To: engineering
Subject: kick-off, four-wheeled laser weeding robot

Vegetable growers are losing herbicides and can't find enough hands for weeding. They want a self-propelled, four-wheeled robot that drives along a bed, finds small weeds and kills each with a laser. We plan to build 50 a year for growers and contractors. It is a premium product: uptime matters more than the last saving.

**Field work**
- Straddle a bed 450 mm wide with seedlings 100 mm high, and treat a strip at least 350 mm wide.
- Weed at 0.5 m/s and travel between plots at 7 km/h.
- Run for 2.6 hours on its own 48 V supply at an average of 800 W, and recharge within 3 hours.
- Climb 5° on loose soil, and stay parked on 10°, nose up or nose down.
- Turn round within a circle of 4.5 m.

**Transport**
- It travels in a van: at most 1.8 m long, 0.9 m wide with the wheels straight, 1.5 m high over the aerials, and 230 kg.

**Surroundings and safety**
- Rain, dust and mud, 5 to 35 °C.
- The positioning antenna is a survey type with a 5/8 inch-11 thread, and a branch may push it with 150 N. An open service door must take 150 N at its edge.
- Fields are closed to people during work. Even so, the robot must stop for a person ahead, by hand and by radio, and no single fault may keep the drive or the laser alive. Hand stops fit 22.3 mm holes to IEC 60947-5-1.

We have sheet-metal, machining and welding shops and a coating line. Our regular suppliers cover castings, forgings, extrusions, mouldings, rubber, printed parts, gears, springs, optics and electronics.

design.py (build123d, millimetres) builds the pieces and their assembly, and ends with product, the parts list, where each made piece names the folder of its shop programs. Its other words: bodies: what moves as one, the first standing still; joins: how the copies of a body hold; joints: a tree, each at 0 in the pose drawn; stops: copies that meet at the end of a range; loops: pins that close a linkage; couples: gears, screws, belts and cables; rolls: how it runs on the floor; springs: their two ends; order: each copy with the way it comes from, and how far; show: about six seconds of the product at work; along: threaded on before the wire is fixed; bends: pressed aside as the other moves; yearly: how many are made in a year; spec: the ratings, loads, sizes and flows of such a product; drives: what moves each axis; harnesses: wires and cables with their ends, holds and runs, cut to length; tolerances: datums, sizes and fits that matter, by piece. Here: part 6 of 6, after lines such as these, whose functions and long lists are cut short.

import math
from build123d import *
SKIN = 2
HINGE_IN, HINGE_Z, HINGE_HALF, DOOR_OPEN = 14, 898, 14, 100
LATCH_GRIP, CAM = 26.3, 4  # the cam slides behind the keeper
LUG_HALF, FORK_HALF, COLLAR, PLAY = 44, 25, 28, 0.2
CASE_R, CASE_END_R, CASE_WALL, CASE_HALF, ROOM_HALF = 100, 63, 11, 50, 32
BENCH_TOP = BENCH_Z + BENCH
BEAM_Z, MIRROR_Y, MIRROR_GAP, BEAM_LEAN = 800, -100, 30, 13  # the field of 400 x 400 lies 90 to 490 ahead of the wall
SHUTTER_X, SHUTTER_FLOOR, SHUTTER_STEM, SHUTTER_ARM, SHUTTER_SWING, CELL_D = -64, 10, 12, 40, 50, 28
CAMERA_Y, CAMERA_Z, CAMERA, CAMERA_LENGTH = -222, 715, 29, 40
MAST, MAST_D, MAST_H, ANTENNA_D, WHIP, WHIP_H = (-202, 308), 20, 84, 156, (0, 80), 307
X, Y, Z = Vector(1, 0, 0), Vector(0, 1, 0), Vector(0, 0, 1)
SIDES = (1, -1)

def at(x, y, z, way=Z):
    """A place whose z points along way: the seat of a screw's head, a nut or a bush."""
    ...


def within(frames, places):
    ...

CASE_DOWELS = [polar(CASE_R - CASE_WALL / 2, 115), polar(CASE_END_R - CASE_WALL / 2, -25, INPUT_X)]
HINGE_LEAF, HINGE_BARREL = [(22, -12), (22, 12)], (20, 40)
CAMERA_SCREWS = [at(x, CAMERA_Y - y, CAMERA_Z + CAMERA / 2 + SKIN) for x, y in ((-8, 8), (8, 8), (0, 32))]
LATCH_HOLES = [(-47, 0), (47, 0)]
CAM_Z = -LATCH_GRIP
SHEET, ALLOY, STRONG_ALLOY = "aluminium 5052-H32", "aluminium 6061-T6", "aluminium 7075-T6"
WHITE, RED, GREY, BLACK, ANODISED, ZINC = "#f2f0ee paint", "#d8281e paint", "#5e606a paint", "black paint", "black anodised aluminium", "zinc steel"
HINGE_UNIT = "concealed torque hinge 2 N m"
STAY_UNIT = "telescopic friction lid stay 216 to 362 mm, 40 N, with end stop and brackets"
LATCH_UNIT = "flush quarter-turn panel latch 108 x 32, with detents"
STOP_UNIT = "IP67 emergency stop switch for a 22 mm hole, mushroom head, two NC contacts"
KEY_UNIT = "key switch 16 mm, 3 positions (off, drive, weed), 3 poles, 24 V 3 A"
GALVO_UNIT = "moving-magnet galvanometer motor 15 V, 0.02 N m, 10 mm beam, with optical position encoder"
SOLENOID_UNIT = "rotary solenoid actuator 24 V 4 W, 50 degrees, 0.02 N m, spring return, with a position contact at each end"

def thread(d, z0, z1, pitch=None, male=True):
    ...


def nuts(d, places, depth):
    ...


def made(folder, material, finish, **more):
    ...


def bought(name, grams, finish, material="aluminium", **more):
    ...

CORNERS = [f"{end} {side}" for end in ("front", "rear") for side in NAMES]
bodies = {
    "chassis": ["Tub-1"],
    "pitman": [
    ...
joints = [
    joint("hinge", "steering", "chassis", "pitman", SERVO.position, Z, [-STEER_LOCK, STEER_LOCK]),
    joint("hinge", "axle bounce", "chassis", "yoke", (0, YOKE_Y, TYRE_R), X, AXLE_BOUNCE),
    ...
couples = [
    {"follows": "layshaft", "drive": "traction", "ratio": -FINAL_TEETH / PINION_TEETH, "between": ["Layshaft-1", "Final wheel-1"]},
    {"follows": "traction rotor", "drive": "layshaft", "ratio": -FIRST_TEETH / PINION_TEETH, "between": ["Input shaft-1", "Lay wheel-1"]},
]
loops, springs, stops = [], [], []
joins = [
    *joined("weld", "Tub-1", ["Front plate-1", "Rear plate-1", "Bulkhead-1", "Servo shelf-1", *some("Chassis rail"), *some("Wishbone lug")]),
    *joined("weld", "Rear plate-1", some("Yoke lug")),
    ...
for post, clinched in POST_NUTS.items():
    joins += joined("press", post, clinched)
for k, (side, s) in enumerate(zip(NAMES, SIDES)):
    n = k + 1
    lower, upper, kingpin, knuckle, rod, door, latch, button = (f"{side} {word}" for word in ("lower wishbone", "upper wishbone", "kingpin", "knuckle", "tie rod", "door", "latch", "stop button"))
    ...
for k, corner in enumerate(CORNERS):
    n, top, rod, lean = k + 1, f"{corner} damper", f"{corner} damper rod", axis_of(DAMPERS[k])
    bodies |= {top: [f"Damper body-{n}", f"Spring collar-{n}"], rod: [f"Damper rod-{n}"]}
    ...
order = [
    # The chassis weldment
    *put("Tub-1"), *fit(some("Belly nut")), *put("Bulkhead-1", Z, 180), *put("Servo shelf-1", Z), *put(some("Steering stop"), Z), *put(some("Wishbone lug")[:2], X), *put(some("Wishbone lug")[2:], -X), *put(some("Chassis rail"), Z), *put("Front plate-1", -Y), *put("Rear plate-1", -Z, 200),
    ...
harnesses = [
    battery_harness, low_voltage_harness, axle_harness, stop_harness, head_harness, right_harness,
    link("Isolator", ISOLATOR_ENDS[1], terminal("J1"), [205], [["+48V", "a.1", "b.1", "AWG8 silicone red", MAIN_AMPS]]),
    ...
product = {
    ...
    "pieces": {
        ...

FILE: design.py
        "Hinge barrel": bought(HINGE_UNIT, 100, "zinc", "zinc", threads=nuts(4, [at(0, s * HINGE_HALF, z, Y * s) for s in SIDES for z in HINGE_BARREL], 8.5)),
        "Door screw": {"bought": "ISO7380 M4x10"},
        "Hinge nut": {"bought": "CLINCH M4"},
        "Hinge screw": {"bought": "ISO7380 M4x10"},
        "Stay head": bought(STAY_UNIT, 20, ZINC, "steel"),
        "Stay tube": bought(STAY_UNIT, 80, ZINC, "steel"),
        "Stay rod": bought(STAY_UNIT, 65, ZINC, "steel"),
        "Stay foot": bought(STAY_UNIT, 26, ZINC, "steel"),
        "Stay stud": {"bought": "STUD M4x10"},
        "Stay nut": {"bought": "ISO10511 M4"},
        "Latch": bought(LATCH_UNIT, 190, "chrome", "zinc", threads=nuts(4, [at(*p, 0, -Z) for p in LATCH_HOLES], 6.5)),
        "Latch handle": bought(LATCH_UNIT, 45, "chrome", "zinc", threads=[thread(4, CAM_Z - CAM + PLAY, CAM_Z + 9, male=False)]),
        "Latch cam": made("latch_cam", "stainless steel 304", "stainless steel"),
        "Cam screw": {"bought": "ISO7380 M4x10"},
        "Cam washer": bought("large washer ISO 7093 M4, stainless", 0.8, "stainless steel", "stainless steel"),
        "Latch screw": {"bought": "ISO7380 M4x8"},
        "Antenna mast": made("antenna_mast", ALLOY, "aluminium", threads=[thread(15.88, MAST_H + 4, MAST_H + 18, 2.309)]),
        "Mast doubler": made("mast_doubler", ALLOY, "aluminium"),
        "Mast sealing washer": bought("bonded seal M8, 8.7 x 14 x 1", 0.6, ZINC, "steel"),
        "Mast screw": {"bought": "ISO4762 M8x20"},
        "GNSS antenna": bought("multi-band GNSS survey antenna 156 mm, 5/8-11 mount, TNC", 420, "#f0dcc0 plastic", "ASA", threads=[thread(15.88, 0, 20, 2.309, False)]),
        "Whip aerial": bought("radio whip aerial 307 mm, M10 x 1 stud with SMA socket", 45, "black plastic", "steel", threads=[thread(10, 0, -14, 1)]),
        "Roof feed-through": bought("sealed coaxial bulkhead elbow, SMA at both ends, M10 x 1", 28, "nickel", "brass", threads=[thread(10, 0, -14, 1)]),
        "Aerial nut": {"bought": "ISO4035 M10x1"},
        "Hood": made("hood", SHEET, WHITE),
        "Hood seal": bought("self-adhesive closed-cell EPDM foam tape 6 x 6, 1.15 m", 6, "black rubber", "foam"),
        "Nose": made("nose", SHEET, WHITE),
        "Hood rail": made("hood_rail", SHEET, WHITE),
        "Hood nut": {"bought": "CLINCH M4"},
        "Hood screw": {"bought": "ISO4762 M4x16"},
        "Left tail skirt": made("left_tail_skirt", SHEET, RED),
        "Right tail skirt": made("right_tail_skirt", SHEET, RED),
        "Back skirt": made("back_skirt", SHEET, RED),
        "Back panel": made("back_panel", SHEET, WHITE),
        "Tail cover": made("tail_cover", SHEET, WHITE),
        "Window tape": bought("double-sided acrylic foam tape 12 x 1.1, 1.06 m", 10, "black rubber", "foam"),
        "Tail window": made("tail_window", "acrylic", "#2a2424 plastic"),
        "Tail nut": {"bought": "CLINCH M4"},
        "Tail screw": {"bought": "ISO7380 M4x10"},
        "Emergency stop body": bought(STOP_UNIT, 42, "yellow plastic", "PA6", threads=[thread(22, -13, -0.5, 1.5)]),
        "Emergency stop button": bought(STOP_UNIT, 14, "red plastic", "PA6"),
        "Charge socket": bought("panel charging socket 60 V 30 A, 22 mm, with cap", 30, "black plastic", "PA6", threads=[thread(22, -13, -0.5, 1.5)]),
        "Warning lamp": bought("flashing LED signal lamp with buzzer, 22 mm, 24 V 0.5 W, IP65", 20, "#f0a020 plastic", "PC", threads=[thread(22, -13, -0.5, 1.5)]),
        "Panel nut": bought("panel nut M22 x 1.5", 3, "grey plastic", "PA6", threads=[thread(22, 0, 6, 1.5, False)]),
        "Air filter": bought("louvred air filter 256 x 256 with washable mat, IP54, cut-out 224", 420, "light grey plastic", "ASA"),
        "Filter nut": {"bought": "CLINCH M4"},
        "Filter screw": {"bought": "ISO7380 M4x10"},
        "Key switch": bought(KEY_UNIT, 25, "chrome", "zinc", threads=[thread(16, -12, -0.5, 1)]),
        "Key switch key": bought(KEY_UNIT, 8, "chrome", "brass"),
        "Key switch nut": bought("panel nut M16 x 1", 3, "nickel", "brass", threads=[thread(16, 0, 3, 1, False)]),
        "Optical baseplate": made("optical_baseplate", ALLOY, ANODISED),
        "Baseplate screw": {"bought": "ISO4762 M5x25"},
        "Dichroic holder": made("dichroic_holder", ALLOY, ANODISED),
        "Holder screw": {"bought": "ISO4762 M4x12"},
        "Optic gasket": made("optic_gasket", "silicone", "black rubber"),
        "Dichroic plate": bought("dichroic glass 90 x 2.3, passes 450 nm at 45 degrees", 36, "#a8b45a plastic", "glass"),
        "Optic retainer": made("optic_retainer", ALLOY, ANODISED),
        "Retainer screw": {"bought": "ISO4762 M4x12", "finish": "stainless steel"},
        "Scanner block": made("scanner_block", ALLOY, ANODISED),
        "Scanner dowel": {"bought": "ISO2338 6x16"},
        "Scanner diamond pin": bought("diamond locating pin DIN 6321 C 8 x 10, shank 6 n6", 5, "steel", "steel"),
        "Scanner screw": {"bought": "ISO4762 M5x20"},
        "X galvo motor": bought(GALVO_UNIT + ", X mirror", 230, "aluminium"),
        "X mirror rotor": bought(GALVO_UNIT + ", X mirror", 18, "chrome", "steel"),
        "Y galvo motor": bought(GALVO_UNIT + ", Y mirror", 250, "aluminium"),
        "Y mirror rotor": bought(GALVO_UNIT + ", Y mirror", 21, "chrome", "steel"),
        "Galvo set screw": {"bought": "ISO4026 M8x10"},
        "Diode laser": bought("blue diode laser module 450 nm, 60 W of light, 36 V 7 A, water-cooled, with thermal cut-out", 1600, "#2848a0 paint", threads=[{"male": False, "d": 16, "pitch": 1, "from": [0, 0, BEAM_Z - BENCH_TOP], "to": [-10, 0, BEAM_Z - BENCH_TOP]}]),
        "Lens barrel": made("lens_barrel", ALLOY, ANODISED, threads=[thread(16, -8, -2, 1), thread(20, 30, 46, 1)]),
        "Focus lock nut": bought("thin lock nut M20 x 1", 4, "nickel", "brass", threads=[thread(20, 0, 3, 1, False)]),
        "Focus cell": made("focus_cell", "brass C360", "brass", threads=[thread(20, 36, 47, 1, False)]),
        "Cell O-ring": {"bought": "ORING 25x1.5"},
        "Concave lens": bought("fused silica lens 10 mm, f -25, coated for 450 nm", 0.3, "clear", "glass"),
        "Convex lens": bought("fused silica lens 10 mm, f +63, coated for 450 nm", 0.3, "clear", "glass"),
        "Shutter housing": made("shutter_housing", ALLOY, ANODISED),
        "Housing screw": {"bought": "ISO4762 M4x40"},
        "Shutter solenoid": bought(SOLENOID_UNIT, 170, ZINC, "steel"),
        "Shutter solenoid rotor": bought(SOLENOID_UNIT, 8, "steel", "steel", threads=[thread(3, SHUTTER_STEM + SKIN - PLAY, SHUTTER_STEM - 6, male=False)]),
        "Shutter vane": made("shutter_vane", SHEET, "polished aluminium"),
        "Shutter screw": {"bought": "ISO4762 M3x6"},
        "Camera": bought("machine vision camera 29 x 29, USB 3, 5 V 3 W, C-mount", 70, "#2c4468 paint", threads=[*nuts(3, within([Pos(0, -CAMERA_Y, -CAMERA_Z - SKIN)], CAMERA_SCREWS), 5), {"male": False, "d": 25.4, "pitch": 0.794, "from": [0, 0, 0], "to": [0, -5, 0]}]),
        "Camera lens": bought("C-mount lens 6 mm f/2.8", 80, "#50545c paint", threads=[thread(25.4, -4, 0, 0.794)]),
        "Camera bracket": made("camera_bracket", SHEET, ANODISED),
        "Camera screw": {"bought": "ISO4762 M3x6"},
        "Lamp carrier": made("lamp_carrier", SHEET, ANODISED),
        "Lamp standoff": {"bought": "STANDOFF M3x14"},
        "Lamp diffuser": made("lamp_diffuser", "acrylic", "white plastic"),
        "Lamp board": made("lamp_board", "FR4", "white plastic"),
        "Lamp board screw": {"bought": "ISO4762 M3x6"},
        "Head screw": {"bought": "ISO7380 M4x10"},
    },
    "bodies": bodies,
    "joins": joins,
    "joints": joints,
    "loops": loops,
    "couples": couples,
    "springs": springs,
    "stops": stops,
    "bends": [[f"Door seal-{n}", f"Door-{n}"] for n in (1, 2)],
    "drives": [
        {"joint": "traction", "by": ["Traction motor-1", "Traction motor rotor-1"], "rated": 114, "peak": 250, "speed": 600, "brake": True},  # the driver ramps at 1 m/s2 and reverses at 1 m/s at most
        {"joint": "steering", "by": ["Steering servo-1", "Steering servo output-1"], "rated": 30, "peak": 60, "speed": 60},
        {"joint": "mirror x", "by": ["X galvo motor-1", "X mirror rotor-1"], "rated": 0.02, "peak": 0.08, "speed": 3000},
        {"joint": "mirror y", "by": ["Y galvo motor-1", "Y mirror rotor-1"], "rated": 0.02, "peak": 0.08, "speed": 3000},
        {"joint": "shutter", "by": ["Shutter solenoid-1", "Shutter solenoid rotor-1"], "rated": 0.02, "peak": 0.02, "speed": 1000},
    ],
    "rolls": {"along": [0, -1, 0], "wheels": [[f"{corner} wheel", f"Tyre-{k + 1}"] for k, corner in enumerate(CORNERS)], "driven_by": "rear left wheel"},
    "order": order,
    "tolerances": {
        half: {"datums": [[-CASE_R + CASE_WALL / 2, 0, 0], [0, 0, s * (ROOM_HALF + 5)]], "features": [{"at": [*spot, s * 5], "size": "H7", "position": 0.04} for spot in CASE_DOWELS]}
        for half, s in zip(("Motor case", "Brake case"), SIDES)
    },
    "harnesses": harnesses,
    "show": [
        {"move": {"traction": 90}, "seconds": 1.2},
        {"move": {"shutter": SHUTTER_SWING, "mirror x": 7, "mirror y": -6}, "light": True, "seconds": 0.6},
        {"move": {"mirror x": -7, "mirror y": 5}, "light": True, "seconds": 0.5},
        {"move": {"mirror x": 0, "mirror y": 0}, "light": True, "seconds": 0.5},
        {"move": {"shutter": 0, "steering": 25, "traction": 130}, "seconds": 1},
        {"move": {"steering": -25, "traction": 190}, "seconds": 1.4},
        {"move": {"steering": 0, "traction": 220}, "seconds": 0.9},
    ],
    "spec": {
        "grams": 205000,
        "volts": 48, "watts": 800, "run_hours": 2.6, "use": "vehicle, outdoor",  # weeding at 0.5 m/s on 2100 Wh; a charge at 20 A takes 2.5 hours
        "loads": [{"joint": "traction", "newton_metres": 250}, {"joint": "steering", "newton_metres": 60}, {"joint": "left door", "newtons": 150}, {"on": "GNSS antenna-1", "newtons": 150, "way": Y}],
    },
}
